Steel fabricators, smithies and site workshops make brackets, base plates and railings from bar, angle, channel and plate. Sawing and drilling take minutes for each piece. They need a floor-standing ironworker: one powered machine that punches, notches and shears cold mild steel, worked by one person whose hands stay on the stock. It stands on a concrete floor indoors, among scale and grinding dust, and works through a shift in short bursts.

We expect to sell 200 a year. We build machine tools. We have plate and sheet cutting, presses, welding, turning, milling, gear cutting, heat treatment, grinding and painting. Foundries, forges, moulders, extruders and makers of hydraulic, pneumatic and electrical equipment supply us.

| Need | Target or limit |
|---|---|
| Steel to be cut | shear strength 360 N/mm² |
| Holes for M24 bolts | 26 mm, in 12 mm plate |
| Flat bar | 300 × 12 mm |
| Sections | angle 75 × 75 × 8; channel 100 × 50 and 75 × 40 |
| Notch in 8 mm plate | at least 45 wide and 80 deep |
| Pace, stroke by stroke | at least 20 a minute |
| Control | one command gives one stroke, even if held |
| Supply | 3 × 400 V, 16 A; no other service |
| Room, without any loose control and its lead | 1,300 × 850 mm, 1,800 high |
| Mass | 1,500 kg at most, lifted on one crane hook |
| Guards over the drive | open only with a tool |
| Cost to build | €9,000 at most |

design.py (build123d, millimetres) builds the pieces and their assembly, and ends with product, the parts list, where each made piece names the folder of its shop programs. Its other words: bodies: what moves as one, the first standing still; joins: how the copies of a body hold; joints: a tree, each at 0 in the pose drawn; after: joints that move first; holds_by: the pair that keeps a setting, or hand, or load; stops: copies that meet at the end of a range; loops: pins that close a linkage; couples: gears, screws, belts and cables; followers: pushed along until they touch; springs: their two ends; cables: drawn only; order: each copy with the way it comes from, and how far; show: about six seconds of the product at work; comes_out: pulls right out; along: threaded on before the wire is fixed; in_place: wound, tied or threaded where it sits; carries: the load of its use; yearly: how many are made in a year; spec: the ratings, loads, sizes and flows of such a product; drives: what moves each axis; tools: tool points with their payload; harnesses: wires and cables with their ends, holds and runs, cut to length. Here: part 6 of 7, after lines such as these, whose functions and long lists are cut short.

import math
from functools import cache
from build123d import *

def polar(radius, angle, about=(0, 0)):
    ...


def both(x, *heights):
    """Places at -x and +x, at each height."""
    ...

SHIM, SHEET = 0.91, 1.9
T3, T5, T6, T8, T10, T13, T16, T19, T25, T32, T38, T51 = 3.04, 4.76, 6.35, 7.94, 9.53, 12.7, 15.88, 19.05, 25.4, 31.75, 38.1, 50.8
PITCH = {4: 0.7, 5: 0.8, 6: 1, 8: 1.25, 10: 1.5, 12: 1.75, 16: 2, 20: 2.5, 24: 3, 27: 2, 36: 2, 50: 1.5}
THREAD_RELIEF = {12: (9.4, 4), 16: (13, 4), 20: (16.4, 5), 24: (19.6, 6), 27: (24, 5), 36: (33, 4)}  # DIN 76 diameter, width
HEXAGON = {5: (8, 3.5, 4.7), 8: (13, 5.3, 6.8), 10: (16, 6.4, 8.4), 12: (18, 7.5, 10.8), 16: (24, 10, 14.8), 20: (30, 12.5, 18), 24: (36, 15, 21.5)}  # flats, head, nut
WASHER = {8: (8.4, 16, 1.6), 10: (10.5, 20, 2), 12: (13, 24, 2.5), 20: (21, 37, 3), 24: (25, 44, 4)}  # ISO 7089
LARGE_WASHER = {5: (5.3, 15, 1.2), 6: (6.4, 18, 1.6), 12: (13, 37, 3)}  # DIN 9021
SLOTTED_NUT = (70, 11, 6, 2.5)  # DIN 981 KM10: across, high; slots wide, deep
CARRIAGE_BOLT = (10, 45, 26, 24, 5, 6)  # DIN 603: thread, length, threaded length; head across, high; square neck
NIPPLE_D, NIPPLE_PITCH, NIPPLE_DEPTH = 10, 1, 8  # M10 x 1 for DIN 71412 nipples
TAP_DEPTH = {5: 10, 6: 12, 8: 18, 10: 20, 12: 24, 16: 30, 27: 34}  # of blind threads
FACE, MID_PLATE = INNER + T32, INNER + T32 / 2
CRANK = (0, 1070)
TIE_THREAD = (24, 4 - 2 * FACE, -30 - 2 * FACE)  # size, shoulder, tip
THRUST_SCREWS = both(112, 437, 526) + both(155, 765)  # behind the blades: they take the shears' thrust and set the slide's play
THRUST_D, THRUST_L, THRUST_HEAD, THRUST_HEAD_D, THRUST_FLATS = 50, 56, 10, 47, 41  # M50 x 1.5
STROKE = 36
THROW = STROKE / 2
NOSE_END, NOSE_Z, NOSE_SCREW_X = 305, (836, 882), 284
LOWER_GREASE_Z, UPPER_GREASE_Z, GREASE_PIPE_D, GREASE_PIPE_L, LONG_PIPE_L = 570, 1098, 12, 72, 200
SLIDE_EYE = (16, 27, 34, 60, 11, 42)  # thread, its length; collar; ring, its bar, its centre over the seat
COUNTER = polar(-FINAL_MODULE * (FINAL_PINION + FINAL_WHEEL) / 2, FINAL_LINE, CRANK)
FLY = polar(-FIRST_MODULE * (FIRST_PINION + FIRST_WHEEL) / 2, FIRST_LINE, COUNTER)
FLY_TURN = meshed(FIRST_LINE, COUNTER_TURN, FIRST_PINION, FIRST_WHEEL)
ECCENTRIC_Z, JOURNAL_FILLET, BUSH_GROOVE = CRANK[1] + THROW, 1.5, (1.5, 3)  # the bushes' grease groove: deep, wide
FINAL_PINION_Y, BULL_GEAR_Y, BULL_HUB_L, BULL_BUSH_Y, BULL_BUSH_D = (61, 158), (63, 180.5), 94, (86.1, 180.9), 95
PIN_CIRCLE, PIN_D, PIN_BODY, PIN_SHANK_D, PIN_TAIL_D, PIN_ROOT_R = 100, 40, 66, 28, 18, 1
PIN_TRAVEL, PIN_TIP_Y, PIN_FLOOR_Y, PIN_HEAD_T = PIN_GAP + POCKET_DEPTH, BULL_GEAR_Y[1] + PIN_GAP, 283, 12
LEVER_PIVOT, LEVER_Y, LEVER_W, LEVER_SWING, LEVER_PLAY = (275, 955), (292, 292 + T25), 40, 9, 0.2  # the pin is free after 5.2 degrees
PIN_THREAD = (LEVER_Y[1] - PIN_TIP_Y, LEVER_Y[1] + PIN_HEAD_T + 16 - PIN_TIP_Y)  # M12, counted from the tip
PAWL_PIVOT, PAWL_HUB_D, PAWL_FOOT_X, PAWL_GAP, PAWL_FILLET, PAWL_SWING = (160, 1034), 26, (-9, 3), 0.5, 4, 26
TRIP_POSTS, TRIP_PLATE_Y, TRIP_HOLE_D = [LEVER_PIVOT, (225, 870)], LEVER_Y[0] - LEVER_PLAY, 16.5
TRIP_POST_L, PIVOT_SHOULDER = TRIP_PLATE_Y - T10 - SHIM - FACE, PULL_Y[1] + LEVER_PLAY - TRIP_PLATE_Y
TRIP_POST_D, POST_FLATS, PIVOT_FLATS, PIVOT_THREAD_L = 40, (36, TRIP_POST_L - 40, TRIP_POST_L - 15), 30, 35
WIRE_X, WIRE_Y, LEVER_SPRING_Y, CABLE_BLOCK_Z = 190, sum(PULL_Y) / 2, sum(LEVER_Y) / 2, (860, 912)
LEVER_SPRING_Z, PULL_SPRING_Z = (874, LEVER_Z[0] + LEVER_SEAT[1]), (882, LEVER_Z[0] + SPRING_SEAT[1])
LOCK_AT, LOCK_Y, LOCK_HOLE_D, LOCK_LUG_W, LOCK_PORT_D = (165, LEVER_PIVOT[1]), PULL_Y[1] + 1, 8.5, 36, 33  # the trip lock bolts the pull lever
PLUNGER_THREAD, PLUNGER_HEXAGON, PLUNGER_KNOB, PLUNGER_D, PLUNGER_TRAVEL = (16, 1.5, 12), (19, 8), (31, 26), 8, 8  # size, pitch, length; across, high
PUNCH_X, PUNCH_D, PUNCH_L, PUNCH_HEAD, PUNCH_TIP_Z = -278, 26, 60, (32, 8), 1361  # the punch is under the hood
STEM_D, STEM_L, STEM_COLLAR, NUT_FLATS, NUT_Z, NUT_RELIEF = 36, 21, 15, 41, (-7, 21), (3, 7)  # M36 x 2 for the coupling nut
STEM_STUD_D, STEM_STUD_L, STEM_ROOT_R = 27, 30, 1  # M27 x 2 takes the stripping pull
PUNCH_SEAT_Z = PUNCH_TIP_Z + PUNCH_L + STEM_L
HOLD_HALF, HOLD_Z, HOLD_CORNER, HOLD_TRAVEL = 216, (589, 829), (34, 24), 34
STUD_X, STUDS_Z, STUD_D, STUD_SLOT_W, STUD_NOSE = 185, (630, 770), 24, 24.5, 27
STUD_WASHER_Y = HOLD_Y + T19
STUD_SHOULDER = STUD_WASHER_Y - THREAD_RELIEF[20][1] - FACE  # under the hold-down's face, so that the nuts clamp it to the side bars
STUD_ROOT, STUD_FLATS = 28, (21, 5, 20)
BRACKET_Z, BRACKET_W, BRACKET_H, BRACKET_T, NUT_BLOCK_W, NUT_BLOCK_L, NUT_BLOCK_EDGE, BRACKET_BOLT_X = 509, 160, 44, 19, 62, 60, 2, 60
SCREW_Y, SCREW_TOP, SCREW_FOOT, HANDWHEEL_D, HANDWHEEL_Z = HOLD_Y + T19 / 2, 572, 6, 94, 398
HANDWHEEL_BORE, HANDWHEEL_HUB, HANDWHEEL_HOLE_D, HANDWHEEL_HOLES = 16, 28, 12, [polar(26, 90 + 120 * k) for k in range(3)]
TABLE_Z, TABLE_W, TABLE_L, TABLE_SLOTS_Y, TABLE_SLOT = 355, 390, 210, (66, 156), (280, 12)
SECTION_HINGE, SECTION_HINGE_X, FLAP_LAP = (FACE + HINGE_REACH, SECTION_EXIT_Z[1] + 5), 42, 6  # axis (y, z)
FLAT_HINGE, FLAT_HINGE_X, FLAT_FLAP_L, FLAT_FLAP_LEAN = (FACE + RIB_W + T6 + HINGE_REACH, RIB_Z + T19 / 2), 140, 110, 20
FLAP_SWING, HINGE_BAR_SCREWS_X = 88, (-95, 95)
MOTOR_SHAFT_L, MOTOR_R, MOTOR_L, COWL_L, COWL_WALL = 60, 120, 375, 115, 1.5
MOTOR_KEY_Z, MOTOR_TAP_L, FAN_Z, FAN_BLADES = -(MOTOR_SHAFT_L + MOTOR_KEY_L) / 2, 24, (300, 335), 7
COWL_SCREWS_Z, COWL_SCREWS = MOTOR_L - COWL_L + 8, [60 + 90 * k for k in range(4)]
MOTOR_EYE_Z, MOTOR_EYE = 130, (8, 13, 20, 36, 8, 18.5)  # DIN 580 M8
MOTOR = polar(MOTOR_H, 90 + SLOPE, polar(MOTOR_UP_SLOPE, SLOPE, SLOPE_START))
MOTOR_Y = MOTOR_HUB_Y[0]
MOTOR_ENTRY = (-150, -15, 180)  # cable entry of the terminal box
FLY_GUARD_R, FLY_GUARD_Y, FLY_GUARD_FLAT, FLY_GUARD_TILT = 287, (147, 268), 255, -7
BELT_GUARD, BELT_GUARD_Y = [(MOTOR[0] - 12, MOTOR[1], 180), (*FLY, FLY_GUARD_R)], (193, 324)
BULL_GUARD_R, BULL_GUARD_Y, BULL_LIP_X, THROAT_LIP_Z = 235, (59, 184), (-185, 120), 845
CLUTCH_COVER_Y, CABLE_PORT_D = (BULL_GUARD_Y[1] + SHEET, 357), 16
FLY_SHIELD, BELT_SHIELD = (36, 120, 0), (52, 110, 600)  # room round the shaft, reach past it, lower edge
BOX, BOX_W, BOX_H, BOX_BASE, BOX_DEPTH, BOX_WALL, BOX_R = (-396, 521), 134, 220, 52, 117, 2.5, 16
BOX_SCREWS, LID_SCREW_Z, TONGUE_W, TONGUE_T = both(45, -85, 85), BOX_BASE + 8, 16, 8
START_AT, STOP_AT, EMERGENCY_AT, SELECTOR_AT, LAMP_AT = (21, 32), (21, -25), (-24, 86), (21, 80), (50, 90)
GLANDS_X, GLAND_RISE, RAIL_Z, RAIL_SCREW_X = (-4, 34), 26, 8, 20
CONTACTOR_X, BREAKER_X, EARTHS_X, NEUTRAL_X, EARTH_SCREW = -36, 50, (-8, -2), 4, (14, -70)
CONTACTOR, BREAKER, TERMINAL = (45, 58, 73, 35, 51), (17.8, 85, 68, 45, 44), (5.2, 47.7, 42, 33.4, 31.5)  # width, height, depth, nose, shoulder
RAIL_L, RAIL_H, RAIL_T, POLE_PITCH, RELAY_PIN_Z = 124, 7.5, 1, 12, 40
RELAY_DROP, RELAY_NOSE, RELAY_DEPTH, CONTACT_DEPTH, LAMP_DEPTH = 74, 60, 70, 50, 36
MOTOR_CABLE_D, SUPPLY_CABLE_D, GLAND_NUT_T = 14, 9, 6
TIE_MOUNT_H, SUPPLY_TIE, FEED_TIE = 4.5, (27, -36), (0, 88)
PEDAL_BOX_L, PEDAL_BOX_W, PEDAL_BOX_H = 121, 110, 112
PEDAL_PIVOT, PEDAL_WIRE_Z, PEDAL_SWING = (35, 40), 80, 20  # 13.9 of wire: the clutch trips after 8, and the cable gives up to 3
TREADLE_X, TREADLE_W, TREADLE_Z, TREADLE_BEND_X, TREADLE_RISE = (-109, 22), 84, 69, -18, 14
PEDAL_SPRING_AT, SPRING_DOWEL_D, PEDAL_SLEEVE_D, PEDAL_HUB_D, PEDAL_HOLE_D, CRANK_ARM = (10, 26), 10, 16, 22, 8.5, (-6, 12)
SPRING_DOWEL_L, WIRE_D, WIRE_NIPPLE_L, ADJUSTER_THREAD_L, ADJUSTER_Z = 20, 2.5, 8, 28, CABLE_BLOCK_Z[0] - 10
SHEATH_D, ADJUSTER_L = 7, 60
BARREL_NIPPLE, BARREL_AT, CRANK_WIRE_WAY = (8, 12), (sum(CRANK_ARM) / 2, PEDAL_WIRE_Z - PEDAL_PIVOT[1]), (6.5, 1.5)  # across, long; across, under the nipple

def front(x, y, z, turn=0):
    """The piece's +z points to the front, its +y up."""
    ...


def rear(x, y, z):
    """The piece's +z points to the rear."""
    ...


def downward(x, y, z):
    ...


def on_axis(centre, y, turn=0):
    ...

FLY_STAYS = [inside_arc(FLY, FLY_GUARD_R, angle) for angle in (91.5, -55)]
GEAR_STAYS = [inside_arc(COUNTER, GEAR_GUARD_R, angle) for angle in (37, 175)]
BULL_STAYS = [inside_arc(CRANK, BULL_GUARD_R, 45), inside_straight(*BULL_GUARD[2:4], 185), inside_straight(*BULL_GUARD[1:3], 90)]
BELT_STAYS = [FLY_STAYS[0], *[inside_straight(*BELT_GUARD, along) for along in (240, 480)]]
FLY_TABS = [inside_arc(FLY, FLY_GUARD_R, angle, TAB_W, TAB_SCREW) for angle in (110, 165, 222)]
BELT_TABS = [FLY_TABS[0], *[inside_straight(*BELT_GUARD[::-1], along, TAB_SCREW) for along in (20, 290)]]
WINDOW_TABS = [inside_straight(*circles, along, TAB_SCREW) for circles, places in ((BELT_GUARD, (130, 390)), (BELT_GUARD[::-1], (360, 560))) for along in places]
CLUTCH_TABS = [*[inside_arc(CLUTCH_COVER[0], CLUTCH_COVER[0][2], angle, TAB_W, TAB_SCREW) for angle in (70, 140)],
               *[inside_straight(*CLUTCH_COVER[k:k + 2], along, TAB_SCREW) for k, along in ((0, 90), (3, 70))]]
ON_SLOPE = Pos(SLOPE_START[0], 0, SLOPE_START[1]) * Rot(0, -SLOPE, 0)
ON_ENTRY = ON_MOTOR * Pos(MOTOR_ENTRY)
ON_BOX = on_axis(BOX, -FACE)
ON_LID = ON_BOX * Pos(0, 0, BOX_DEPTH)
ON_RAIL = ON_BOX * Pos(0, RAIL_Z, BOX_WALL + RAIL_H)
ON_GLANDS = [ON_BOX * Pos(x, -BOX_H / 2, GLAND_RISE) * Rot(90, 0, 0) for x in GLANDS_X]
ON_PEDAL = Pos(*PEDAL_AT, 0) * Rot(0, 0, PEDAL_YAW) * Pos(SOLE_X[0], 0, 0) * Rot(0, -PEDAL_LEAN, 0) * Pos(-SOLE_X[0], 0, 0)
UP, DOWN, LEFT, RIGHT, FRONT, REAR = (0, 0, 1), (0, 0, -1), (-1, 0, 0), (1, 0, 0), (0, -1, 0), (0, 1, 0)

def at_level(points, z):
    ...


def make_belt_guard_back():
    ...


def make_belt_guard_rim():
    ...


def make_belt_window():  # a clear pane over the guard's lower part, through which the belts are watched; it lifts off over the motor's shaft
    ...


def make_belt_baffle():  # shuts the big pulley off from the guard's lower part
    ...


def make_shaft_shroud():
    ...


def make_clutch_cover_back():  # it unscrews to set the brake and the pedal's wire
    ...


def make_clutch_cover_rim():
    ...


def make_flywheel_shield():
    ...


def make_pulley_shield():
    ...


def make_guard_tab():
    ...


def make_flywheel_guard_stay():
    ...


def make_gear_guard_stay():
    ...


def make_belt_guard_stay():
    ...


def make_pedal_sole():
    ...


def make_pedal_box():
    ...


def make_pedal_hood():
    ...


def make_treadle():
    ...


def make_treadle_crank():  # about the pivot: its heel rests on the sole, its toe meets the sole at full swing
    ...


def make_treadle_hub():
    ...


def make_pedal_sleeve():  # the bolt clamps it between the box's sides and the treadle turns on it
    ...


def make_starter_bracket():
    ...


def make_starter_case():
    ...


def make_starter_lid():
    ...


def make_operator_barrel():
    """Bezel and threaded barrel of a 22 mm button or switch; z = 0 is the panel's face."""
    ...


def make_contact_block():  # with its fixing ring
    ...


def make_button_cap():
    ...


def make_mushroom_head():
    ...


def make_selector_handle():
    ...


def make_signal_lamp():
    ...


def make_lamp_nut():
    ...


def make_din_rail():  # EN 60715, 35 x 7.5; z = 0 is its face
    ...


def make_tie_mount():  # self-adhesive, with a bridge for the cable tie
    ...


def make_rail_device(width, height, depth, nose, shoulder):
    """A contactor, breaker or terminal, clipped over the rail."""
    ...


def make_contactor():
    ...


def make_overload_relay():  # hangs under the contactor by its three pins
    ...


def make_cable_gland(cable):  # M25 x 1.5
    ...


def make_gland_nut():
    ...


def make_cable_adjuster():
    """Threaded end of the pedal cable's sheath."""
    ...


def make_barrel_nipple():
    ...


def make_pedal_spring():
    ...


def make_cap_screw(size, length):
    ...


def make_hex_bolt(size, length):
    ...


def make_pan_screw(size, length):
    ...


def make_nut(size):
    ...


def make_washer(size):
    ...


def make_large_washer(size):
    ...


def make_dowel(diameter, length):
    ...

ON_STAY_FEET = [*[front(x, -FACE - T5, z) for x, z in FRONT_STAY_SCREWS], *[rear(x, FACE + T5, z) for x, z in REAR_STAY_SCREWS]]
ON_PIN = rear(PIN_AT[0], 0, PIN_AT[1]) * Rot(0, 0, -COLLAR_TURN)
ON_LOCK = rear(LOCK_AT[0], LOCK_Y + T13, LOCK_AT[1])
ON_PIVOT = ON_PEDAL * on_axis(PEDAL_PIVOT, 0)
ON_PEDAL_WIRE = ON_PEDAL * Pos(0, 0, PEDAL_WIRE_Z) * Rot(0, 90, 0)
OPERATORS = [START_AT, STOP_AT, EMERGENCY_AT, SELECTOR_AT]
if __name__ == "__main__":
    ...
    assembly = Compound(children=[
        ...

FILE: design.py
        on_axis(FLY, BULL_GUARD_Y[1]) * make_shaft_shroud(),  # Shaft shroud-1
        front(0, CLUTCH_COVER_Y[1], 0) * make_clutch_cover_rim(),  # Clutch cover rim-1
        front(0, CLUTCH_COVER_Y[1] + SHEET, 0) * make_clutch_cover_back(),  # Clutch cover back-1
        front(0, BELT_GUARD_Y[1], 0) * make_belt_guard_rim(),  # Belt guard rim-1
        front(0, BELT_GUARD_Y[1] + SHEET, 0) * make_belt_guard_back(),  # Belt guard back-1
        Pos(0, 0, BELT_SHIELD[2]) * make_belt_baffle(),  # Belt baffle-1
        *[front(x, -FACE, z, angle) * make_flywheel_guard_stay() for x, z, angle in FLY_STAYS],  # Flywheel guard stay
        *[front(x, -FACE, z, angle) * make_gear_guard_stay() for x, z, angle in GEAR_STAYS],  # Gear guard stay
        *[front(x, FACE, z, angle) * Rot(180, 0, 0) * make_gear_guard_stay() for x, z, angle in BULL_STAYS],  # Gear guard stay
        *[front(x, FACE, z, angle) * Rot(180, 0, 0) * make_belt_guard_stay() for x, z, angle in BELT_STAYS],  # Belt guard stay
        *[place * make_washer(10) for place in ON_STAY_FEET],  # Guard washer
        *[place * Pos(0, 0, WASHER[10][2]) * make_cap_screw(10, 20) for place in ON_STAY_FEET],  # Guard screw
        *[front(x, -FLY_GUARD_Y[0], z, angle) * make_guard_tab() for x, z, angle in FLY_TABS],  # Guard tab
        *[front(x, BELT_GUARD_Y[0] + T6, z, angle) * make_guard_tab() for x, z, angle in BELT_TABS],  # Guard tab
        *[front(x, CLUTCH_COVER_Y[1], z, angle) * make_guard_tab() for x, z, angle in CLUTCH_TABS],  # Guard tab
        *[front(x, BELT_GUARD_Y[0] + T6, z, angle) * make_guard_tab() for x, z, angle in WINDOW_TABS],  # Guard tab
        front(0, BELT_GUARD_Y[0], 0) * make_belt_window(),  # Belt window-1
        *[front(x, BELT_GUARD_Y[0] - T6, z) * make_large_washer(6) for x, z, _ in WINDOW_TABS],  # Belt window washer
        *[front(x, BELT_GUARD_Y[0] - T6 - LARGE_WASHER[6][2], z) * make_cap_screw(6, 16) for x, z, _ in WINDOW_TABS],  # Belt window screw
        front(0, SHEET - FLY_GUARD_Y[0], 0) * make_flywheel_shield(),  # Flywheel shield-1
        front(0, BELT_GUARD_Y[0], 0) * make_pulley_shield(),  # Pulley shield-1
        *[rear(x, SHEET - FLY_GUARD_Y[0], z) * make_pan_screw(6, 8) for x, z, _ in FLY_TABS],  # Shield screw
        *[front(x, BELT_GUARD_Y[0] - SHEET, z) * make_pan_screw(6, 8) for x, z, _ in BELT_TABS],  # Shield screw
        *[rear(x, CLUTCH_COVER_Y[1] + SHEET, z) * make_pan_screw(6, 8) for x, z, _ in CLUTCH_TABS],  # Shield screw

        ON_BOX * make_starter_bracket(),  # Starter bracket-1
        ON_BOX * make_starter_case(),  # Starter case-1
        *[ON_BOX * Pos(x, y, BOX_WALL) * make_pan_screw(5, 8) for x, y in BOX_SCREWS],  # Case screw
        ON_BOX * make_starter_lid(),  # Starter lid-1
        *[ON_BOX * Pos(0, side * BOX_H / 2, LID_SCREW_Z) * Rot(-90 * side, 0, 0) * make_pan_screw(4, 10) for side in (-1, 1)],  # Lid screw
        ON_RAIL * make_din_rail(),  # DIN rail-1
        *[ON_RAIL * Pos(x, y, RAIL_T - RAIL_H) * make_pan_screw(4, 10) for x, y in both(RAIL_SCREW_X, 0)],  # Rail screw
        *[ON_BOX * Location((*at, BOX_WALL), turn) * make_tie_mount() for at, turn in ((SUPPLY_TIE, 90), (FEED_TIE, 0))],  # Tie mount
        ON_RAIL * Pos(CONTACTOR_X, 0, 0) * make_contactor(),  # Contactor-1
        ON_RAIL * Pos(CONTACTOR_X, 0, 0) * make_overload_relay(),  # Overload relay-1
        ON_RAIL * Pos(BREAKER_X, 0, 0) * make_rail_device(*BREAKER),  # Control breaker-1
        *[ON_RAIL * Pos(x, 0, 0) * make_rail_device(*TERMINAL) for x in EARTHS_X],  # Earth terminal
        ON_RAIL * Pos(NEUTRAL_X, 0, 0) * make_rail_device(*TERMINAL),  # Neutral terminal-1
        ON_BOX * downward(*EARTH_SCREW, -T6) * make_pan_screw(5, 20),  # Earth stud-1
        *[ON_BOX * Pos(*EARTH_SCREW, z) * make_nut(5) for z in (0, HEXAGON[5][2] + 0.8)],  # Earth nut
        ON_LID * Pos(*START_AT, 0) * make_operator_barrel(),  # Start barrel-1
        ON_LID * Pos(*STOP_AT, 0) * make_operator_barrel(),  # Stop barrel-1
        ON_LID * Pos(*EMERGENCY_AT, 0) * make_operator_barrel(),  # Emergency stop barrel-1
        ON_LID * Pos(*SELECTOR_AT, 0) * make_operator_barrel(),  # Selector barrel-1
        *[ON_LID * Pos(x, y, 0) * make_contact_block() for x, y in OPERATORS],  # Contact block
        ON_LID * Pos(*START_AT, 0) * make_button_cap(),  # Start button-1
        ON_LID * Pos(*STOP_AT, 0) * make_button_cap(),  # Stop button-1
        ON_LID * Pos(*EMERGENCY_AT, 0) * make_mushroom_head(),  # Emergency stop head-1
        ON_LID * Pos(*SELECTOR_AT, 0) * Rot(0, 0, 45) * make_selector_handle(),  # Selector handle-1
        ON_LID * Pos(*LAMP_AT, 0) * make_signal_lamp(),  # Signal lamp-1
        ON_LID * Pos(*LAMP_AT, 0) * make_lamp_nut(),  # Lamp nut-1
        *[place * make_cable_gland(MOTOR_CABLE_D) for place in (ON_GLANDS[0], ON_ENTRY)],  # Motor cable gland
        ON_GLANDS[1] * make_cable_gland(SUPPLY_CABLE_D),  # Supply cable gland-1
        *[place * Pos(0, 0, -BOX_WALL - GLAND_NUT_T) * make_gland_nut() for place in ON_GLANDS],  # Gland nut

        ON_PEDAL * make_pedal_sole(),  # Pedal sole-1
        ON_PEDAL * make_pedal_box(),  # Pedal box-1
        ON_PEDAL * make_pedal_hood(),  # Pedal hood-1
        ON_PEDAL * Pos(0, 0, TREADLE_Z) * make_treadle(),  # Treadle-1
        ON_PIVOT * make_treadle_crank(),  # Treadle crank-1
        ON_PIVOT * make_treadle_hub(),  # Treadle hub-1
        ON_PIVOT * make_pedal_sleeve(),  # Pedal sleeve-1
        ON_PIVOT * Pos(0, 0, PEDAL_BOX_W / 2) * make_hex_bolt(8, 120),  # Pedal bolt-1
        ON_PIVOT * downward(0, 0, -PEDAL_BOX_W / 2) * make_nut(8),  # Pedal nut-1
        ON_PEDAL * Pos(*PEDAL_SPRING_AT, T5) * make_pedal_spring(),  # Pedal spring-1
        *[ON_PEDAL * Pos(*PEDAL_SPRING_AT, z) * make_dowel(SPRING_DOWEL_D, SPRING_DOWEL_L) for z in (0, TREADLE_Z + T6 - SPRING_DOWEL_L)],  # Spring dowel
        ON_PEDAL_WIRE * Pos(0, 0, PEDAL_BOX_L) * make_cable_adjuster(),  # Cable adjuster-2
        ON_PEDAL_WIRE * downward(0, 0, PEDAL_BOX_L - T3) * make_nut(8),  # Adjuster nut-2
        ON_PIVOT * Pos(BARREL_AT) * make_barrel_nipple(),  # Barrel nipple-1
    ])


# ======== Product

GREY, RED, YELLOW, HOOD_GREY, DARK_GREY = "#565858 paint", "#c8283c paint", "#dc9c1c paint", "#5a6068 paint", "#48484a paint"
S235, S355, DC01, C45 = "mild steel S235", "structural steel S355", "steel DC01", "steel C45"
CRMO, CRNIMO = "alloy steel 42CrMo4", "alloy steel 34CrNiMo6"  # both are bought quenched and tempered
MNCR = "case-hardening steel 20MnCr5"
D2, S7, BRONZE, IRON = "tool steel D2", "tool steel S7", "bronze CuSn12", "cast iron"
STEEL, BLACK, ZINC = "steel", "blackened steel", "zinc steel"


def thread(male, size, start, end, pitch=None):
    """A thread along the piece's z."""
    return {"male": male, "d": size, "pitch": pitch or PITCH[size], "from": [0, 0, start], "to": [0, 0, end]}


def screwed(size, shoulder, tip):
    """The thread of a threaded_end."""
    return thread(True, size, shoulder + math.copysign(THREAD_RELIEF[size][1], tip - shoulder), tip)


def tapped(size, mouths, way, depth, pitch=None):
    return [{"male": False, "d": size, "pitch": pitch or PITCH[size], "from": list(mouth), "to": list(Vector(mouth) + Vector(way) * depth)} for mouth in mouths]


def made(material, finish, *names, **more):
    return {name: {"folder": name.lower().replace(" ", "_"), "material": material, "finish": finish, **more} for name in names}


def bought(what, *names, **more):
    return {name: {"bought": what, **more} for name in names}


def one(*names):
    return [f"{name}-1" for name in names]


def run(name, first, last):
    return [f"{name}-{k}" for k in range(first, last + 1)]


def joined(how, copy, others):
    return [[copy, other, how] for other in others]


def put(copies, way=None, travel=None):
    step = {"put": [copies] if isinstance(copies, str) else copies}
    return {**step, "from": list(way), "travel": travel} if way else step


def lead(copies, *moves):
    """A way in with several straight moves (way, travel), counted from the piece's place outward."""
    return {**put(copies), "path": [list(Vector(way) * travel) for way, travel in moves]}


def stack(way, travel, *steps):
    """Steps that all come the same way."""
    return [put(copies, way, travel) for copies in steps]


def group(name, *steps):
    return {"group": name, "steps": list(steps)}


def point(place, *at):
    return [round(v, 3) for v in (place * Pos(*at)).position]


def heading(place, way):
    return list(Vector((place * Pos(way)).position) - place.position)


def spindle(name, centre, y, **more):
    return {"name": name, "type": "hinge", "on": "frame", "moves": name, "at": [centre[0], y, centre[1]], "axis": FRONT, **more}


def button(name, at):
    return {"name": name, "type": "slide", "on": "frame", "moves": name, "at": point(ON_LID, *at, 8), "axis": REAR, "range": [0, 4]}


def upright_spring(copy, under, over, y, span):
    """A spring of the trip gear, between two bodies."""
    return {"copy": copy, "from": [under, [WIRE_X, y, span[0]]], "to": [over, [WIRE_X, y, span[1]]]}


def in_box(x, y, z):
    return point(ON_BOX, x, y, z)


def terminals(copy, out, **pins):
    """Ferrules in the screw terminals of a device in the starter; the pins are given in the box's frame."""
    places = {name.lstrip("_"): in_box(*at) for name, at in pins.items()}
    return {"on": copy, "by": "ferrule", "at": [sum(v) / len(places) for v in zip(*places.values())], "out": out, "pins": places}


def contact(k, pair):
    """One pair of terminals on a contact block."""
    x, y = OPERATORS[k - 1]
    return terminals(f"Contact block-{k}", REAR, **{pin: (x + dx, y + dy, BOX_DEPTH - CONTACT_DEPTH) for pin, (dx, dy) in pair.items()})


def grip(copy, place):
    return {"by": copy, "at": point(place, 0, 0, 18), "along": heading(place, UP)}


def tied(copy, at, across, along):
    return {"tie": copy, "at": in_box(*at, BOX_WALL + TIE_MOUNT_H + across / 2), "along": along}


def gib_fittings(k, first, *greasers):
    """A gib's screws and what greases it, from the outside of its guide block."""
    return stack((LEFT, RIGHT)[k - 1], 80, run("Gib screw", first, first + 1), *greasers)


def upper_guide(k, first, *greasers):
    """A guide block with its gib, built on the bench."""
    return group(f"Upper guide {k}", put(f"Upper gib-{k}"), *stack((LEFT, RIGHT)[k - 1], 30, f"Upper gib shim-{k}", f"Upper guide block-{k}"), *gib_fittings(k, first, *greasers))


def flap(name, first, *more):
    """A flap with its two hinges welded on."""
    return group(f"{name.lower()} flap", put(f"{name} flap-1"), *[put([f"Hinge pin half-{k}", f"Hinge socket half-{k}"], UP, 20) for k in (first, first + 1)], *more)


def grease_pipe(name, length):
    return bought(f"grease nipple extension M10x1, {length} long", name, material=ZINC, finish=ZINC, grams=round(0.8 * length),
                  threads=[thread(True, NIPPLE_D, -6.5, 0, NIPPLE_PITCH), thread(False, NIPPLE_D, length - NIPPLE_DEPTH, length, NIPPLE_PITCH)])


def end_bolts(first):
    return [run(name, first, first + 1) for name in ("Lock washer", "Shaft end bolt")]

MOTOR_NAME = "three-phase foot motor, IEC frame 112M B3 with side terminal box, 4 kW, 1440 rpm, 400 V 8.5 A"
ROLLER_BEARING = "sealed spherical roller bearing BS2-2212-2RS, 60 x 110 x 34, 159 kN"
SMALL_ROLLER_BEARING = "sealed spherical roller bearing BS2-2210-2RS, 50 x 90 x 28, 107 kN"
INDEX_PLUNGER, WELD_ON_HINGE = "sprung index plunger with rest position, M16 x 1.5, hardened pin 8, stroke 8", "weld-on hinge 60 x 12, steel, pin 7"
NIPPLE = dict(material=ZINC, finish=ZINC, grams=6, threads=[thread(True, 10, -5.5, 0, 1)])
BARREL = dict(material="PA6", finish="light grey plastic", grams=12, threads=[thread(True, 22, -20, 0, 1.5)])
SWITCHGEAR = dict(material="PA6-GF30 V0", finish="light grey plastic")
START, STOP = "22 mm push button operator, momentary, green", "22 mm push button operator, momentary, red"
EMERGENCY, SELECTOR = "22 mm emergency stop operator, latching, twist release", "22 mm selector operator, 2 positions, maintained"
SLOPE_UP, SLOPE_DOWN = heading(ON_SLOPE, UP), heading(ON_SLOPE, DOWN)
PEDAL_UP, PEDAL_OUT, PEDAL_IN, PEDAL_FRONT, PEDAL_REAR = (heading(ON_PEDAL, way) for way in (UP, RIGHT, LEFT, FRONT, REAR))
FLY_KEYWAY = heading(on_axis(FLY, 0, FLY_TURN), RIGHT)
PUNCH_FORCE, FLAT_FORCE, NOTCH_FORCE = math.pi * PUNCH_D * 12 * 360, 630e3, 600e3  # at 360 N/mm2: 12 mm plate; flat 300 x 12; a full notch in 8 mm, its limit, takes 530 kN
SCREW_TRAVEL, STUD_NUT_TURNS = (SCREW_TOP - HOLD_Z[0], HANDWHEEL_Z - SCREW_FOOT - TABLE_Z), 8  # up to the section hold-down, down to the table
WOUND_UP, WOUND_DOWN = (360 * travel / PITCH[20] for travel in SCREW_TRAVEL)
STUD_NUTS = {f"stud nut {k}": at for k, at in enumerate(both(STUD_X, *STUDS_Z), 1)}
NUTS_EASED, NUTS_TIGHT = (dict.fromkeys(STUD_NUTS, turn) for turn in (90, 0))
POLES_X = [CONTACTOR_X + POLE_PITCH * k for k in (-1, 0, 1)]
CONTACTOR_TOP, RELAY_FOOT = RAIL_Z + CONTACTOR[1] / 2, RAIL_Z - RELAY_DROP
(TERMINAL_FOOT, TERMINAL_TOP), (BREAKER_FOOT, BREAKER_TOP) = ((RAIL_Z - device[1] / 2, RAIL_Z + device[1] / 2) for device in (TERMINAL, BREAKER))
NORMALLY_CLOSED, NORMALLY_OPEN = {"1": (-5, -6), "2": (-5, 6)}, {"3": (5, -6), "4": (5, 6)}  # IEC 60947-1 terminal numbers
PHASES, MOTOR_AMPS = ("brown", "black", "grey"), 8.5
SHEATH = [  # of the Bowden cable, from the clutch to the pedal
    ["frame", [WIRE_X, WIRE_Y, ADJUSTER_Z - ADJUSTER_L], DOWN], ["frame", [376, 265, 392], [0.56, -0.1, -0.82]], ["frame", [570, 130, 125], [0.48, -0.62, -0.62]],
    ["frame", [665, -160, 10], FRONT], ["frame", [589, -455, 46], [-0.53, -0.84, 0.08]], ["frame", [404, -590, 62], [-0.97, -0.25, 0.08]],
    ["frame", point(ON_PEDAL_WIRE, 0, 0, PEDAL_BOX_L + ADJUSTER_L), PEDAL_IN],
]

product = {
    "name": "Mechanical flywheel ironworker, 600 kN",
    "yearly": 200,
    "pieces": {
        **made(S235, GREY, "Deck", "Foot", "Right leg", "Left leg", "Motor plate", "Base web", "Panel post", "Panel lug", "Gusset", "Foot bar", "Slug chute",
               "Slug shelf", "Slug bin", "Slug bin floor", "Notch chute", "Hood lug", "Gear pan", "Bull guard lip", "Throat lip", "Starter bracket", "Table", "Table apron",
               "Chute cheek", "Offcut chute", "Section flap", "Flat flap", "Hinge bar", "Frame spacer", "Trip plate", "Brake anchor", "Pedal sole", "Pedal box", "Pedal hood", "Treadle hub"),
        **made(S235, GREY, "Cable block", threads=tapped(8, [(WIRE_X, WIRE_Y, CABLE_BLOCK_Z[0])], UP, PULL_SPRING_Z[0] - CABLE_BLOCK_Z[0])),
        **made(S235, GREY, "Lock lug", threads=tapped(PLUNGER_THREAD[0], [(*LOCK_AT, 0)], UP, T13, PLUNGER_THREAD[1])),
        **made(S355, GREY, "Front plate", threads=tapped(20, at_level(both(STUD_X, *STUDS_Z), T32), DOWN, T32)),
        **made(S355, GREY, "Rear plate", threads=tapped(20, at_level(TRIP_POSTS, 0), UP, T32) + tapped(THRUST_D, at_level(THRUST_SCREWS, 0), UP, T32)),
        **made(S355, GREY, "Thrust rib", "Sill bolster", "Lower guide block", "Upper guide block", "Stripper arm", "Side clamp bar", "Treadle", "Treadle crank"),
        **made(CRMO, DARK_GREY, "Tie bolt", threads=[screwed(*TIE_THREAD)]),
        **made(CRMO, GREY, "Slide", threads=tapped(STEM_STUD_D, [(PUNCH_X, PUNCH_SEAT_Z, 0)], REAR, TAP_DEPTH[STEM_STUD_D])
               + tapped(20, [(NOSE_SCREW_X, NOSE_Z[0], 0)], REAR, NOSE_Z[1] - NOSE_Z[0])),
        **made(DC01, HOOD_GREY, "Hood", "Hood back", "Punch guard"),
        **made(DC01, RED, "Base panel", "Flywheel guard face", "Flywheel guard rim", "Flywheel guard floor", "Gear guard face", "Gear guard rim",
               "Bull guard rim", "Bull guard back", "Clutch cover rim", "Clutch cover back", "Belt guard rim", "Belt guard back", "Belt baffle", "Flywheel shield", "Pulley shield"),
        **made(S235, RED, "Flywheel guard stay", "Gear guard stay", "Belt guard stay", "Guard tab", "Shaft shroud"),
        **made("PC", "clear", "Gear window", "Belt window"),
        **made(DC01, STEEL, "Lower gib shim", "Upper gib shim", "Blade shim", "Foot shim", "Trip shim"),
        **made(DC01, BLACK, "Section blade shim"),
        **made(BRONZE, "bronze", "Lower gib", "Upper gib", "Wear pad", "Bull gear bush"),
        **made(BRONZE, "bronze", "Thrust screw", threads=[thread(True, THRUST_D, 0, THRUST_L - THRUST_HEAD)]),
        **made("bronze CuAl10", "bronze", "Wear plate", "Eccentric bush", "Main bush"),
        **made(C45, YELLOW, "Bearing flange"),
        **made(CRMO, YELLOW, "Die holder", "Notch seat"),
        **made(S355, YELLOW, "Section hold down", "Sill clamp bar"),
        **made(S355, YELLOW, "Screw bracket", threads=tapped(20, [(0, BRACKET_H / 2, SCREW_Y - FACE)], FRONT, BRACKET_H)),
        **made(IRON, YELLOW, "Handwheel"),
        **made(IRON, GREY, "Flywheel", "Big pulley", "Motor pulley"),
        **made(CRMO, STEEL, "Flywheel shaft"),
        **made(MNCR, STEEL, "Countershaft", "Bull gear"),
        **made(C45, GREY, "Pinion housing"),
        **made(CRNIMO, STEEL, "Eccentric shaft", "Clutch collar"),
        **made(C45, STEEL, "Drive block", "Flywheel shaft sleeve", "Pulley spacer", "Gear spacer", "Pedal sleeve"),
        **made(C45, BLACK, "First gear", "Shaft end washer", "Collar washer", "Motor end washer", "Brake spring cap", "Trip lever", "Pull lever", "Stripper"),
        **made(CRMO, BLACK, "Trip pawl", "Clutch pin head"),
        **made(S235, GREY, "Flywheel shaft cover", "Countershaft cover"),
        **made(CRNIMO, STEEL, "Clutch pin", threads=[screwed(12, *PIN_THREAD)]),
        **made(C45, BLACK, "Trip post", threads=[screwed(20, 0, -STUD_ROOT), *tapped(16, [(0, 0, TRIP_POST_L)], DOWN, TAP_DEPTH[16])]),
        **made(C45, BLACK, "Lever pivot", threads=[screwed(16, -PIVOT_SHOULDER, -PIVOT_SHOULDER - PIVOT_THREAD_L)]),
        **made(S235, BLACK, "Brake band"),
        **made("spring steel", BLACK, "Clutch spring", "Lever spring", "Pull spring", "Pawl spring", "Brake spring", "Pedal spring"),
        **made(S7, STEEL, "Punch"),
        **made(CRMO, BLACK, "Punch stem", threads=[screwed(STEM_D, STEM_COLLAR, 0), screwed(STEM_STUD_D, STEM_L, STEM_L + STEM_STUD_L)]),
        **made(CRMO, BLACK, "Coupling nut", threads=[thread(False, STEM_D, NUT_RELIEF[1], NUT_Z[1])]),
        **made(D2, STEEL, "Punch die", "Notch blade", "Side knife", "End knife", "Lower flat blade"),
        **made(D2, BLACK, "Fixed section blade", "Moving section blade", "Upper flat blade"),
        **made(C45, BLACK, "Hold down stud", threads=[screwed(20, 0, -STUD_ROOT), screwed(20, STUD_SHOULDER, STUD_SHOULDER + STUD_NOSE)]),
        **made(C45, BLACK, "Hold down screw", threads=[thread(True, 20, HANDWHEEL_HUB, SCREW_TOP - HANDWHEEL_Z)]),

        **bought(MOTOR_NAME, "Motor housing", material=IRON, finish=DARK_GREY, grams=39800,
                 threads=[*tapped(25, [MOTOR_ENTRY], DOWN, 14, 1.5), *tapped(8, [(0, MOTOR_R, MOTOR_EYE_Z)], FRONT, TAP_DEPTH[8]),
                          *[t for angle in COWL_SCREWS for t in tapped(5, [(*polar(MOTOR_R - COWL_WALL, angle), COWL_SCREWS_Z)], polar(-1, angle), 12)]]),
        **bought(MOTOR_NAME, "Motor cowl", material=DC01, finish=DARK_GREY, grams=1200),
        **bought(MOTOR_NAME, "Motor shaft", material=C45, finish=BLACK, grams=2100, threads=[thread(False, 10, -MOTOR_SHAFT_L, MOTOR_TAP_L - MOTOR_SHAFT_L)]),
        **bought("V-belt A, 13 x 8, inside length 2600", "V belt", material="rubber", finish="black rubber", grams=280),
        **bought("BEARING 6310", "Ball bearing inner", "Ball bearing outer"),
        **bought(ROLLER_BEARING, "Roller bearing inner", material="bearing steel 100Cr6", finish=STEEL, grams=420),
        **bought(ROLLER_BEARING, "Roller bearing outer", material="bearing steel 100Cr6", finish=STEEL, grams=880),
        **bought(SMALL_ROLLER_BEARING, "Pinion bearing inner", material="bearing steel 100Cr6", finish=STEEL, grams=230),
        **bought(SMALL_ROLLER_BEARING, "Pinion bearing outer", material="bearing steel 100Cr6", finish=STEEL, grams=470),
        **bought("shaft circlip DIN 471 50 x 2, groove 47 x 2.15", "Pinion circlip", material="spring steel", finish=BLACK, grams=9.8),
        **bought("woven brake lining 40 x 5, cut from the roll", "Brake lining", material="phenolic laminate", finish="#5a4632 plastic", grams=180),
        **bought("lifting eye bolt M16, grade 8, 1600 kg", "Lifting eye", material=CRMO, finish=ZINC, grams=230, threads=[thread(True, 16, 0, -SLIDE_EYE[1])]),
        **bought("eye bolt DIN580 M8, 140 kg, steel C15E, zinc-plated", "Motor eye", material=ZINC, finish=ZINC, grams=47, threads=[thread(True, 8, 0, -MOTOR_EYE[1])]),
        **bought("grease nipple M10x1, DIN 71412 A, straight", "Frame grease nipple", "Slide grease nipple", "Shaft grease nipple", "Gib grease nipple", "Thrust grease nipple", **NIPPLE),
        **bought("grease nipple M10x1, DIN 71412 B, 45 degrees", "Angled grease nipple", **NIPPLE | {"grams": 10}),
        **grease_pipe("Gib grease pipe", GREASE_PIPE_L), **grease_pipe("Long grease pipe", LONG_PIPE_L),
        **bought("Bowden sheath end M8, for 7 mm sheath", "Cable adjuster", material=ZINC, finish=ZINC, grams=40, threads=[thread(True, 8, 0, -ADJUSTER_THREAD_L)]),
        **bought("screw nipple 8 x 8 for a 2.5 mm Bowden wire", "Wire nipple", material="brass C360", finish="brass", grams=3),
        **bought("screw barrel nipple 8 x 12 for a 2.5 mm Bowden wire", "Barrel nipple", material="brass C360", finish="brass", grams=5),
        **bought(INDEX_PLUNGER, "Trip lock barrel", material=STEEL, finish=BLACK, grams=33, threads=[thread(True, PLUNGER_THREAD[0], 0, -PLUNGER_THREAD[2], PLUNGER_THREAD[1])]),
        **bought(INDEX_PLUNGER, "Trip lock plunger", material=STEEL, finish="red plastic", grams=25),
        **bought(WELD_ON_HINGE, "Hinge pin half", "Hinge socket half", material=S235, finish=GREY, grams=27),
        **bought("starter enclosure 134 x 220, IP54, base", "Starter case", material="ABS V0", finish="#a9ab9c plastic", grams=190,
                 threads=[t for side, way in ((-1, REAR), (1, FRONT)) for t in tapped(4, [(0, side * (BOX_H / 2 - BOX_WALL), LID_SCREW_Z)], way, TONGUE_T)]),
        **bought("starter enclosure 134 x 220, IP54, lid", "Starter lid", material="ABS V0", finish="#a9ab9c plastic", grams=190),
        **bought("DIN rail 35 x 7.5, 124 long", "DIN rail", material=ZINC, finish=ZINC, grams=42),
        **bought("self-adhesive cable tie mount 19 x 19", "Tie mount", material="PA6", finish="white plastic", grams=1),
        **bought("contactor 3-pole 12 A with 1 NO, coil 230 V AC", "Contactor", grams=330, **SWITCHGEAR),
        **bought("thermal overload relay 7 to 10 A, trip class 20", "Overload relay", grams=130, **SWITCHGEAR),
        **bought("circuit breaker 1-pole C2 230 V", "Control breaker", grams=100, **SWITCHGEAR),
        **bought("rail earth terminal 2.5 mm2", "Earth terminal", material="PA6-GF30 V0", finish="green plastic", grams=10),
        **bought("neutral feed-through block 2.5 mm2, 24 A, blue", "Neutral terminal", material="PA6-GF30 V0", finish="blue plastic", grams=7),
        **bought(START, "Start barrel", **BARREL), **bought(START, "Start button", material="PC", finish="green plastic", grams=3),
        **bought(STOP, "Stop barrel", **BARREL), **bought(STOP, "Stop button", material="PC", finish="red plastic", grams=3),
        **bought(EMERGENCY, "Emergency stop barrel", **BARREL), **bought(EMERGENCY, "Emergency stop head", material="PA6", finish="#8e2030 plastic", grams=9),
        **bought(SELECTOR, "Selector barrel", **BARREL), **bought(SELECTOR, "Selector handle", material="PA6", finish="black plastic", grams=8),
        **bought("contact block 1 NO + 1 NC, 230 V 6 A, with M22 fixing ring", "Contact block", material="PA6", finish="grey plastic", grams=24, threads=[thread(False, 22, -21, -BOX_WALL, 1.5)]),
        **bought("signal lamp 16 mm, LED, 230 V AC, amber", "Signal lamp", material="PC", finish="#e0b088 plastic", grams=8, threads=[thread(True, 16, -23, 0, 1)]),
        **bought("panel nut M16 x 1", "Lamp nut", material="PA6", finish="black plastic", grams=1, threads=[thread(False, 16, -BOX_WALL - 4, -BOX_WALL, 1)]),
        **bought("cable gland M25 x 1.5, cable 9 to 17 mm, nylon", "Motor cable gland", "Supply cable gland", material="PA6", finish="black plastic", grams=20, threads=[thread(True, 25, -10, 0, 1.5)]),
        **bought("gland locknut M25 x 1.5, nylon", "Gland nut", material="PA6", finish="black plastic", grams=3, threads=[thread(False, 25, 0, 6, 1.5)]),

        **bought("parallel key DIN6885 B 8 x 7 x 50, steel C45", "Motor key", material=C45, finish=STEEL, grams=22),
        **bought("parallel key DIN6885 B 14 x 9 x 90, steel C45", "Flywheel key", "Pulley key", material=C45, finish=STEEL, grams=89),
        **bought("ISO4762 M6x10", "Offcut chute screw", finish=BLACK),
        **bought("ISO4762 M6x12", "Hood screw", finish=BLACK),
        **bought("ISO4762 M6x16", "Belt window screw", "Hinge bar screw", finish=BLACK),
        **bought("ISO4762 M6x40", "Chute screw", finish=BLACK),
        **bought("ISO4762 M8x25", "Cover screw", "Lock lug screw", finish=BLACK),
        **bought("ISO4762 M8x65", "Gib screw", finish=BLACK),
        **bought("ISO4762 M10x16", "Die screw", finish=BLACK),
        **bought("ISO4762 M10x20", "Guard screw", finish=BLACK),
        **bought("ISO4762 M10x30", "Tool seat screw", finish=BLACK),
        **bought("ISO4762 M12x35", "Flange screw", finish=BLACK),
        **bought("ISO4762 M12x50", "Notch blade screw", finish=BLACK),
        **bought("ISO4762 M12x130", "Housing screw", finish=BLACK),
        **bought("ISO4762 M16x35", "Clamp bar screw", finish=BLACK),
        **bought("ISO4017 M8x120", "Pedal bolt"),
        **bought("ISO4017 M10x25", "Shaft end bolt"),
        **bought("ISO4017 M10x35", "Motor end bolt"),
        **bought("ISO4017 M10x150", "Brake bolt"),
        **bought("ISO4017 M12x20", "Hood bolt"),
        **bought("ISO4017 M12x40", "Bracket bolt", "Table bolt"),
        **bought("ISO4017 M16x35", "Trip plate bolt"),
        **bought("ISO4017 M16x40", "Sill bolt"),
        **bought("ISO4017 M16x55", "Foot bar bolt"),
        **bought("ISO4017 M20x90", "Nose screw", finish=BLACK),
        **bought("carriage bolt M10 x 45, DIN 603, class 8.8, zinc plated", "Motor bolt", material=ZINC, finish=ZINC, grams=35,
                 threads=[thread(True, 10, -CARRIAGE_BOLT[1], CARRIAGE_BOLT[2] - CARRIAGE_BOLT[1])]),
        **bought("ISO10642 M8x30", "Stripper screw", "Wear plate screw", finish=BLACK),
        **bought("ISO10642 M10x50", "Knife screw", finish=STEEL),
        **bought("ISO10642 M12x45", "Blade screw", finish=BLACK),
        **bought("ISO10642 M12x50", "Lower blade screw", finish=BLACK),
        **bought("ISO7045 M4x10", "Lid screw", "Rail screw"),
        **bought("ISO7045 M5x8", "Case screw", "Cowl screw", "Punch guard screw"),
        **bought("ISO7045 M5x16", "Gear window screw"),
        **bought("ISO7045 M5x20", "Earth stud"),
        **bought("ISO7045 M6x8", "Shield screw"),
        **bought("ISO7045 M6x10", "Panel screw"),
        **bought("ISO4026 M10x10", "Grease way plug"),
        **bought("ISO4032 M5", "Earth nut", "Gear window nut"),
        **bought("ISO4032 M8", "Pedal nut", "Adjuster nut"),
        **bought("ISO4032 M10", "Motor nut", "Brake band nut"),
        **bought("ISO4032 M10", "Knife nut", finish=BLACK),
        **bought("ISO4032 M12", "Lower blade nut"),
        **bought("ISO4032 M20", "Stud nut"),
        **bought("ISO4032 M20", "Nose lock nut", finish=BLACK),
        **bought("ISO4032 M24", "Tie nut"),
        **bought("slotted lock nut KM10, M50 x 1.5, DIN 981", "Thrust lock nut", material=STEEL, finish=STEEL, grams=150, threads=[thread(False, THRUST_D, 0, SLOTTED_NUT[1])]),
        **bought("ISO7040 M10", "Brake setting nut"),
        **bought("ISO7040 M12", "Clutch pin nut"),
        **bought("ISO7089 M10", "Guard washer"),
        **bought("ISO7089 M10", "Knife washer", finish=BLACK),
        **bought("ISO7089 M12", "Lower blade washer"),
        **bought("ISO7089 M20", "Stud washer", "Nose washer"),
        **bought("ISO7089 M24", "Tie washer"),
        **bought("large washer DIN9021 M5, 15 x 1.2", "Gear window washer", material=ZINC, finish=ZINC, grams=1.5),
        **bought("large washer DIN9021 M6, 18 x 1.6", "Belt window washer", material=STEEL, finish=BLACK, grams=2.8),
        **bought("large washer DIN9021 M12, 37 x 3", "Hood washer", material=ZINC, finish=ZINC, grams=22),
        **bought("spring lock washer M10, DIN 127 B, 10.2 x 18.1 x 2.2", "Lock washer", "Motor lock washer", material=ZINC, finish=ZINC, grams=2.5),
        **bought("slotted spring pin ISO 8752 5 x 28, heavy duty, 17.54 kN", "Handwheel pin", material="spring steel", finish=BLACK, grams=2.6),
        **bought("hardened dowel pin 10 m6 x 35, steel, ISO 8734", "Overrun dowel", material="bearing steel 100Cr6", finish=STEEL, grams=21),
        **bought("hardened dowel pin 12 m6 x 32, steel, ISO 8734", "Tool dowel", material="bearing steel 100Cr6", finish=STEEL, grams=28),
        **bought("hardened dowel pin 12 m6 x 60, steel, ISO 8734", "Clutch dowel", material="bearing steel 100Cr6", finish=STEEL, grams=53),
        **bought("slotted spring pin ISO 8752 6 x 12, heavy duty, 26.04 kN", "Bush pin", material="spring steel", finish=BLACK, grams=1.6),
        **bought("ISO2338 10x20", "Spring dowel"),
        **bought("ISO2338 10x60", "Guide dowel"),
        **bought("ISO2338 12x40", "Stop dowel", "Pawl dowel"),
        **bought("ISO2338 12x50", "Rest dowel"),
    },
    "bodies": {
        "frame": one("Deck", "Front plate", "Rear plate"),
        "motor": [*one("Motor shaft", "Motor key", "Motor pulley", "Motor end washer", "Motor end bolt"), "Lock washer-9"],
        "flywheel": [*one("Flywheel shaft", "Flywheel shaft sleeve", "Pulley spacer", "Big pulley", "Pulley key", "Flywheel", "Flywheel key"),
                     *run("Ball bearing inner", 1, 2), *run("Shaft end washer", 2, 3), *run("Shaft end bolt", 3, 6), *run("Lock washer", 3, 6)],
        "countershaft": [*one("Countershaft", "Gear spacer", "First gear", "Shaft end washer", "Roller bearing inner", "Pinion bearing inner", "Pinion circlip"),
                         *run("Shaft end bolt", 1, 2), *run("Lock washer", 1, 2)],
        "bull gear": one("Bull gear", "Bull gear bush"),
        "eccentric": [*one("Eccentric shaft", "Shaft grease nipple", "Clutch collar", "Collar washer", "Clutch spring", "Clutch dowel"),
                      *run("Shaft end bolt", 7, 8), *run("Lock washer", 7, 8)],
        "clutch pin": one("Clutch pin", "Clutch pin head", "Clutch pin nut"),
        "trip lever": one("Trip lever", "Overrun dowel"),
        "pull lever": one("Pull lever", "Wire nipple", "Pawl dowel", "Stop dowel"),
        "pawl": one("Trip pawl"),
        "trip lock": one("Trip lock plunger"),
        "section flap": ["Section flap-1", *run("Hinge socket half", 1, 2)], "flat flap": ["Flat flap-1", *run("Hinge socket half", 3, 4)],
        "slide": [*one("Slide", "Lifting eye", "Grease way plug", "Slide grease nipple", "Nose washer", "Nose lock nut", "Nose screw", "Punch", "Punch stem", "Coupling nut",
                       "Notch blade", "Moving section blade", "Upper flat blade"),
                  *run("Wear plate", 1, 2), *run("Wear plate screw", 1, 4), *run("Notch blade screw", 1, 2), *run("Tool dowel", 1, 2), *run("Blade screw", 1, 7)],
        "drive block": one("Drive block", "Eccentric bush"),
        "hold down": one("Section hold down"),
        **{nut: [f"Stud nut-{k}", f"Stud washer-{k}"] for k, nut in enumerate(STUD_NUTS, 1)},
        "handwheel": one("Hold down screw", "Handwheel", "Handwheel pin"),
        "pedal": [*one("Treadle", "Treadle crank", "Treadle hub"), "Spring dowel-2", "Barrel nipple-1"],
        "start": one("Start button"), "stop": one("Stop button"), "emergency stop": one("Emergency stop head"), "selector": one("Selector handle"),
    },
    "joins": [
        # Screws that have no lock nut or lock washer and aren't settings go in with medium thread locker.
        # MAG fillet welds
        *joined("weld", "Base web-1", [*run("Foot", 1, 2), *one("Left leg", "Right leg", "Deck", "Motor plate")]),
        *joined("weld", "Foot-1", ["Left leg-1", *run("Panel lug", 1, 2)]),
        *joined("weld", "Right leg-1", ["Foot-2", "Deck-1"]),
        *joined("weld", "Motor plate-1", one("Left leg", "Deck")),
        *joined("weld", "Deck-1", [*run("Panel post", 1, 4), *run("Gusset", 1, 2), "Front plate-1"]),
        *joined("weld", "Front plate-1", [*run("Gusset", 1, 2), *one("Slug shelf", "Stripper arm", "Hood lug", "Starter bracket")]),
        *joined("weld", "Rear plate-1", [*run("Gusset", 3, 4), "Foot bar-1", "Thrust rib-1", "Stripper arm-2", "Hood lug-2", "Bull guard lip-1", "Throat lip-1"]),
        *[join for copy in one("Front plate", "Deck") for join in joined("weld", copy, [*run("Lower guide block", 1, 2), "Sill bolster-1"])],
        *joined("weld", "Sill bolster-1", run("Lower guide block", 1, 2)),
        *joined("weld", "Foot bar-1", run("Gusset", 3, 4) + run("Chute cheek", 1, 2)),
        *joined("weld", "Thrust rib-1", run("Chute cheek", 1, 2)), *joined("weld", "Hinge bar-1", run("Hinge pin half", 3, 4)), *joined("weld", "Rear plate-1", run("Hinge pin half", 1, 2)),
        *joined("weld", "Section flap-1", run("Hinge socket half", 1, 2)), *joined("weld", "Flat flap-1", run("Hinge socket half", 3, 4)),
        *joined("weld", "Table-1", ["Table apron-1", *run("Gusset", 5, 6)]),
        *joined("weld", "Table apron-1", run("Gusset", 5, 6)),
        ["Slug bin-1", "Slug bin floor-1", "weld"],
        *joined("weld", "Trip plate-1", one("Cable block", "Brake anchor")),
        *joined("weld", "Pedal box-1", one("Pedal sole", "Pedal hood")),
        *joined("weld", "Treadle crank-1", one("Treadle", "Treadle hub")),
        # stitch welds
        ["Hood-1", "Hood back-1", "weld"], ["Gear pan-1", "Front plate-1", "weld"],
        *joined("weld", "Flywheel guard rim-1", ["Flywheel guard face-1", *run("Flywheel guard stay", 1, 2), *run("Guard tab", 1, 3)]),
        *joined("weld", "Flywheel guard face-1", one("Flywheel guard floor")),
        *joined("weld", "Gear guard rim-1", ["Gear guard face-1", *run("Gear guard stay", 1, 2)]),
        *joined("weld", "Bull guard rim-1", ["Bull guard back-1", *run("Gear guard stay", 3, 5)]),
        *joined("weld", "Clutch cover rim-1", ["Bull guard back-1", *run("Guard tab", 7, 10)]),
        *joined("weld", "Belt guard rim-1", ["Belt guard back-1", *run("Belt guard stay", 1, 3), *run("Guard tab", 4, 6), *run("Guard tab", 11, 14)]),
        ["Belt baffle-1", "Belt guard back-1", "weld"], ["Shaft shroud-1", "Bull guard back-1", "weld"],

        *joined("press", "Front plate-1", run("Wear pad", 1, 6) + run("Guide dowel", 1, 4) + run("Tool dowel", 3, 4)),
        *joined("press", "Rear plate-1", run("Wear pad", 7, 8)), *joined("press", "Slide-1", run("Tool dowel", 1, 2)),
        *joined("press", "Flywheel shaft-1", run("Ball bearing inner", 1, 2)),
        *joined("press", "Countershaft-1", one("Roller bearing inner", "Pinion bearing inner")),
        *[[f"{name}-{k}", f"Bearing flange-{k}", "press"] for name in ("Main bush", "Bush pin") for k in (1, 2)],
        ["Eccentric bush-1", "Drive block-1", "press"], ["Bull gear bush-1", "Bull gear-1", "press"],
        ["Rest dowel-1", "Trip plate-1", "press"], ["Clutch dowel-1", "Clutch collar-1", "press"], *joined("press", "Pull lever-1", one("Pawl dowel", "Stop dowel")),
        ["Overrun dowel-1", "Trip lever-1", "press"], ["Spring dowel-1", "Pedal sole-1", "press"], ["Spring dowel-2", "Treadle-1", "press"],
        *joined("press", "Handwheel pin-1", one("Handwheel", "Hold down screw")),
        ["Overload relay-1", "Contactor-1", "press"],  # its pins are clamped in the contactor's screw terminals
        ["Slug bin floor-1", "Slug shelf-1", "rests"], ["Pinion circlip-1", "Countershaft-1", "snap"],
        ["Brake lining-1", "Brake band-1", "glue"], *joined("glue", "Starter case-1", run("Tie mount", 1, 2)),
        *[[device, "DIN rail-1", "snap"] for device in one("Contactor", "Control breaker", "Neutral terminal") + run("Earth terminal", 1, 2)],
    ],
    "joints": [
        spindle("motor", MOTOR, MOTOR_Y),
        spindle("flywheel", FLY, 0),
        spindle("countershaft", COUNTER, 0),
        spindle("eccentric", CRANK, 0, after={"pedal": PEDAL_SWING}, holds_by=["Brake lining-1", "Clutch collar-1"]),
        spindle("bull gear", CRANK, sum(BULL_BUSH_Y) / 2),  # idles on the shaft while the clutch pin is out
        {"name": "clutch pin", "type": "slide", "on": "eccentric", "moves": "clutch pin", "at": point(ON_PIN, 0, 0, PIN_TIP_Y + PIN_BODY / 2), "axis": FRONT, "range": [0, PIN_TRAVEL]},
        spindle("trip lever", LEVER_PIVOT, sum(LEVER_Y) / 2, range=[0, LEVER_SWING]),
        spindle("pull lever", LEVER_PIVOT, WIRE_Y, range=[0, LEVER_SWING]),
        spindle("pawl", PAWL_PIVOT, sum(LEVER_Y) / 2, on="pull lever", range=[-PAWL_SWING, 0]),
        {"name": "trip lock", "type": "slide", "on": "frame", "moves": "trip lock", "at": point(ON_LOCK, 0, 0, 0), "axis": FRONT, "range": [0, PLUNGER_TRAVEL],
         "holds_by": one("Trip lock barrel", "Trip lock plunger")},  # let in, it keeps the pedal from tripping a stroke
        *[{"name": name, "type": "hinge", "on": "frame", "moves": name, "at": [0, *axis], "axis": RIGHT, "range": [0, FLAP_SWING], "holds_by": "load"}
          for name, axis in (("section flap", SECTION_HINGE), ("flat flap", FLAT_HINGE))],
        {"name": "slide", "type": "slide", "on": "frame", "moves": "slide", "at": [0, 0, ECCENTRIC_Z], "axis": DOWN, "range": [0, STROKE]},
        {"name": "drive block", "type": "slide", "on": "slide", "moves": "drive block", "at": [0, 0, ECCENTRIC_Z], "axis": RIGHT, "range": [-THROW, THROW]},
        {"name": "hold down", "type": "slide", "on": "frame", "moves": "hold down", "at": [0, -SCREW_Y, sum(STUDS_Z) / 2], "axis": DOWN, "range": [0, HOLD_TRAVEL],
         "after": {**NUTS_EASED, "handwheel": WOUND_DOWN / 2}, "holds_by": ["Stud washer-1", "Section hold down-1"]},
        {"name": "handwheel", "type": "screw", "on": "frame", "moves": "handwheel", "at": [0, -SCREW_Y, BRACKET_Z], "axis": DOWN, "pitch": PITCH[20], "range": [WOUND_UP, WOUND_DOWN]},
        *[{"name": nut, "type": "screw", "on": "frame", "moves": nut, "at": [x, -STUD_WASHER_Y, z], "axis": FRONT, "pitch": PITCH[20], "range": [0, 360 * STUD_NUT_TURNS], "comes_out": True}
          for nut, (x, z) in STUD_NUTS.items()],
        {"name": "pedal", "type": "hinge", "on": "frame", "moves": "pedal", "at": point(ON_PIVOT, 0, 0, 0), "axis": PEDAL_FRONT, "range": [0, PEDAL_SWING]},
        button("start", START_AT), button("stop", STOP_AT), button("emergency stop", EMERGENCY_AT),
        {"name": "selector", "type": "hinge", "on": "frame", "moves": "selector", "at": point(ON_LID, *SELECTOR_AT, 6), "axis": FRONT, "range": [0, 90]},
    ],
    "stops": [
        {"joint": "pedal", "at": 0, "between": ["Treadle crank-1", "Pedal sole-1"]},
        {"joint": "pedal", "at": PEDAL_SWING, "between": ["Treadle crank-1", "Pedal sole-1"]},
        {"joint": "trip lever", "at": 0, "between": ["Trip lever-1", "Rest dowel-1"]},
        {"joint": "pull lever", "at": 0, "between": ["Pull lever-1", "Rest dowel-1"]},
        {"joint": "pawl", "at": 0, "between": ["Trip pawl-1", "Stop dowel-1"]},
        {"joint": "clutch pin", "at": PIN_TRAVEL, "between": ["Clutch pin-1", "Bull gear-1"]},
        {"joint": "flat flap", "at": 0, "between": ["Flat flap-1", "Chute cheek-1"]},
        {"joint": "hold down", "at": 0, "between": ["Section hold down-1", "Hold down stud-1"]},
        {"joint": "hold down", "at": HOLD_TRAVEL, "between": ["Section hold down-1", "Hold down stud-1"]},
        {"joint": "handwheel", "at": WOUND_UP, "between": ["Hold down screw-1", "Section hold down-1"]},
        {"joint": "handwheel", "at": WOUND_DOWN, "between": ["Hold down screw-1", "Table-1"]},
    ],
    "loops": [{"between": ["drive block", "eccentric"], "at": [0, 0, ECCENTRIC_Z], "axis": FRONT}],
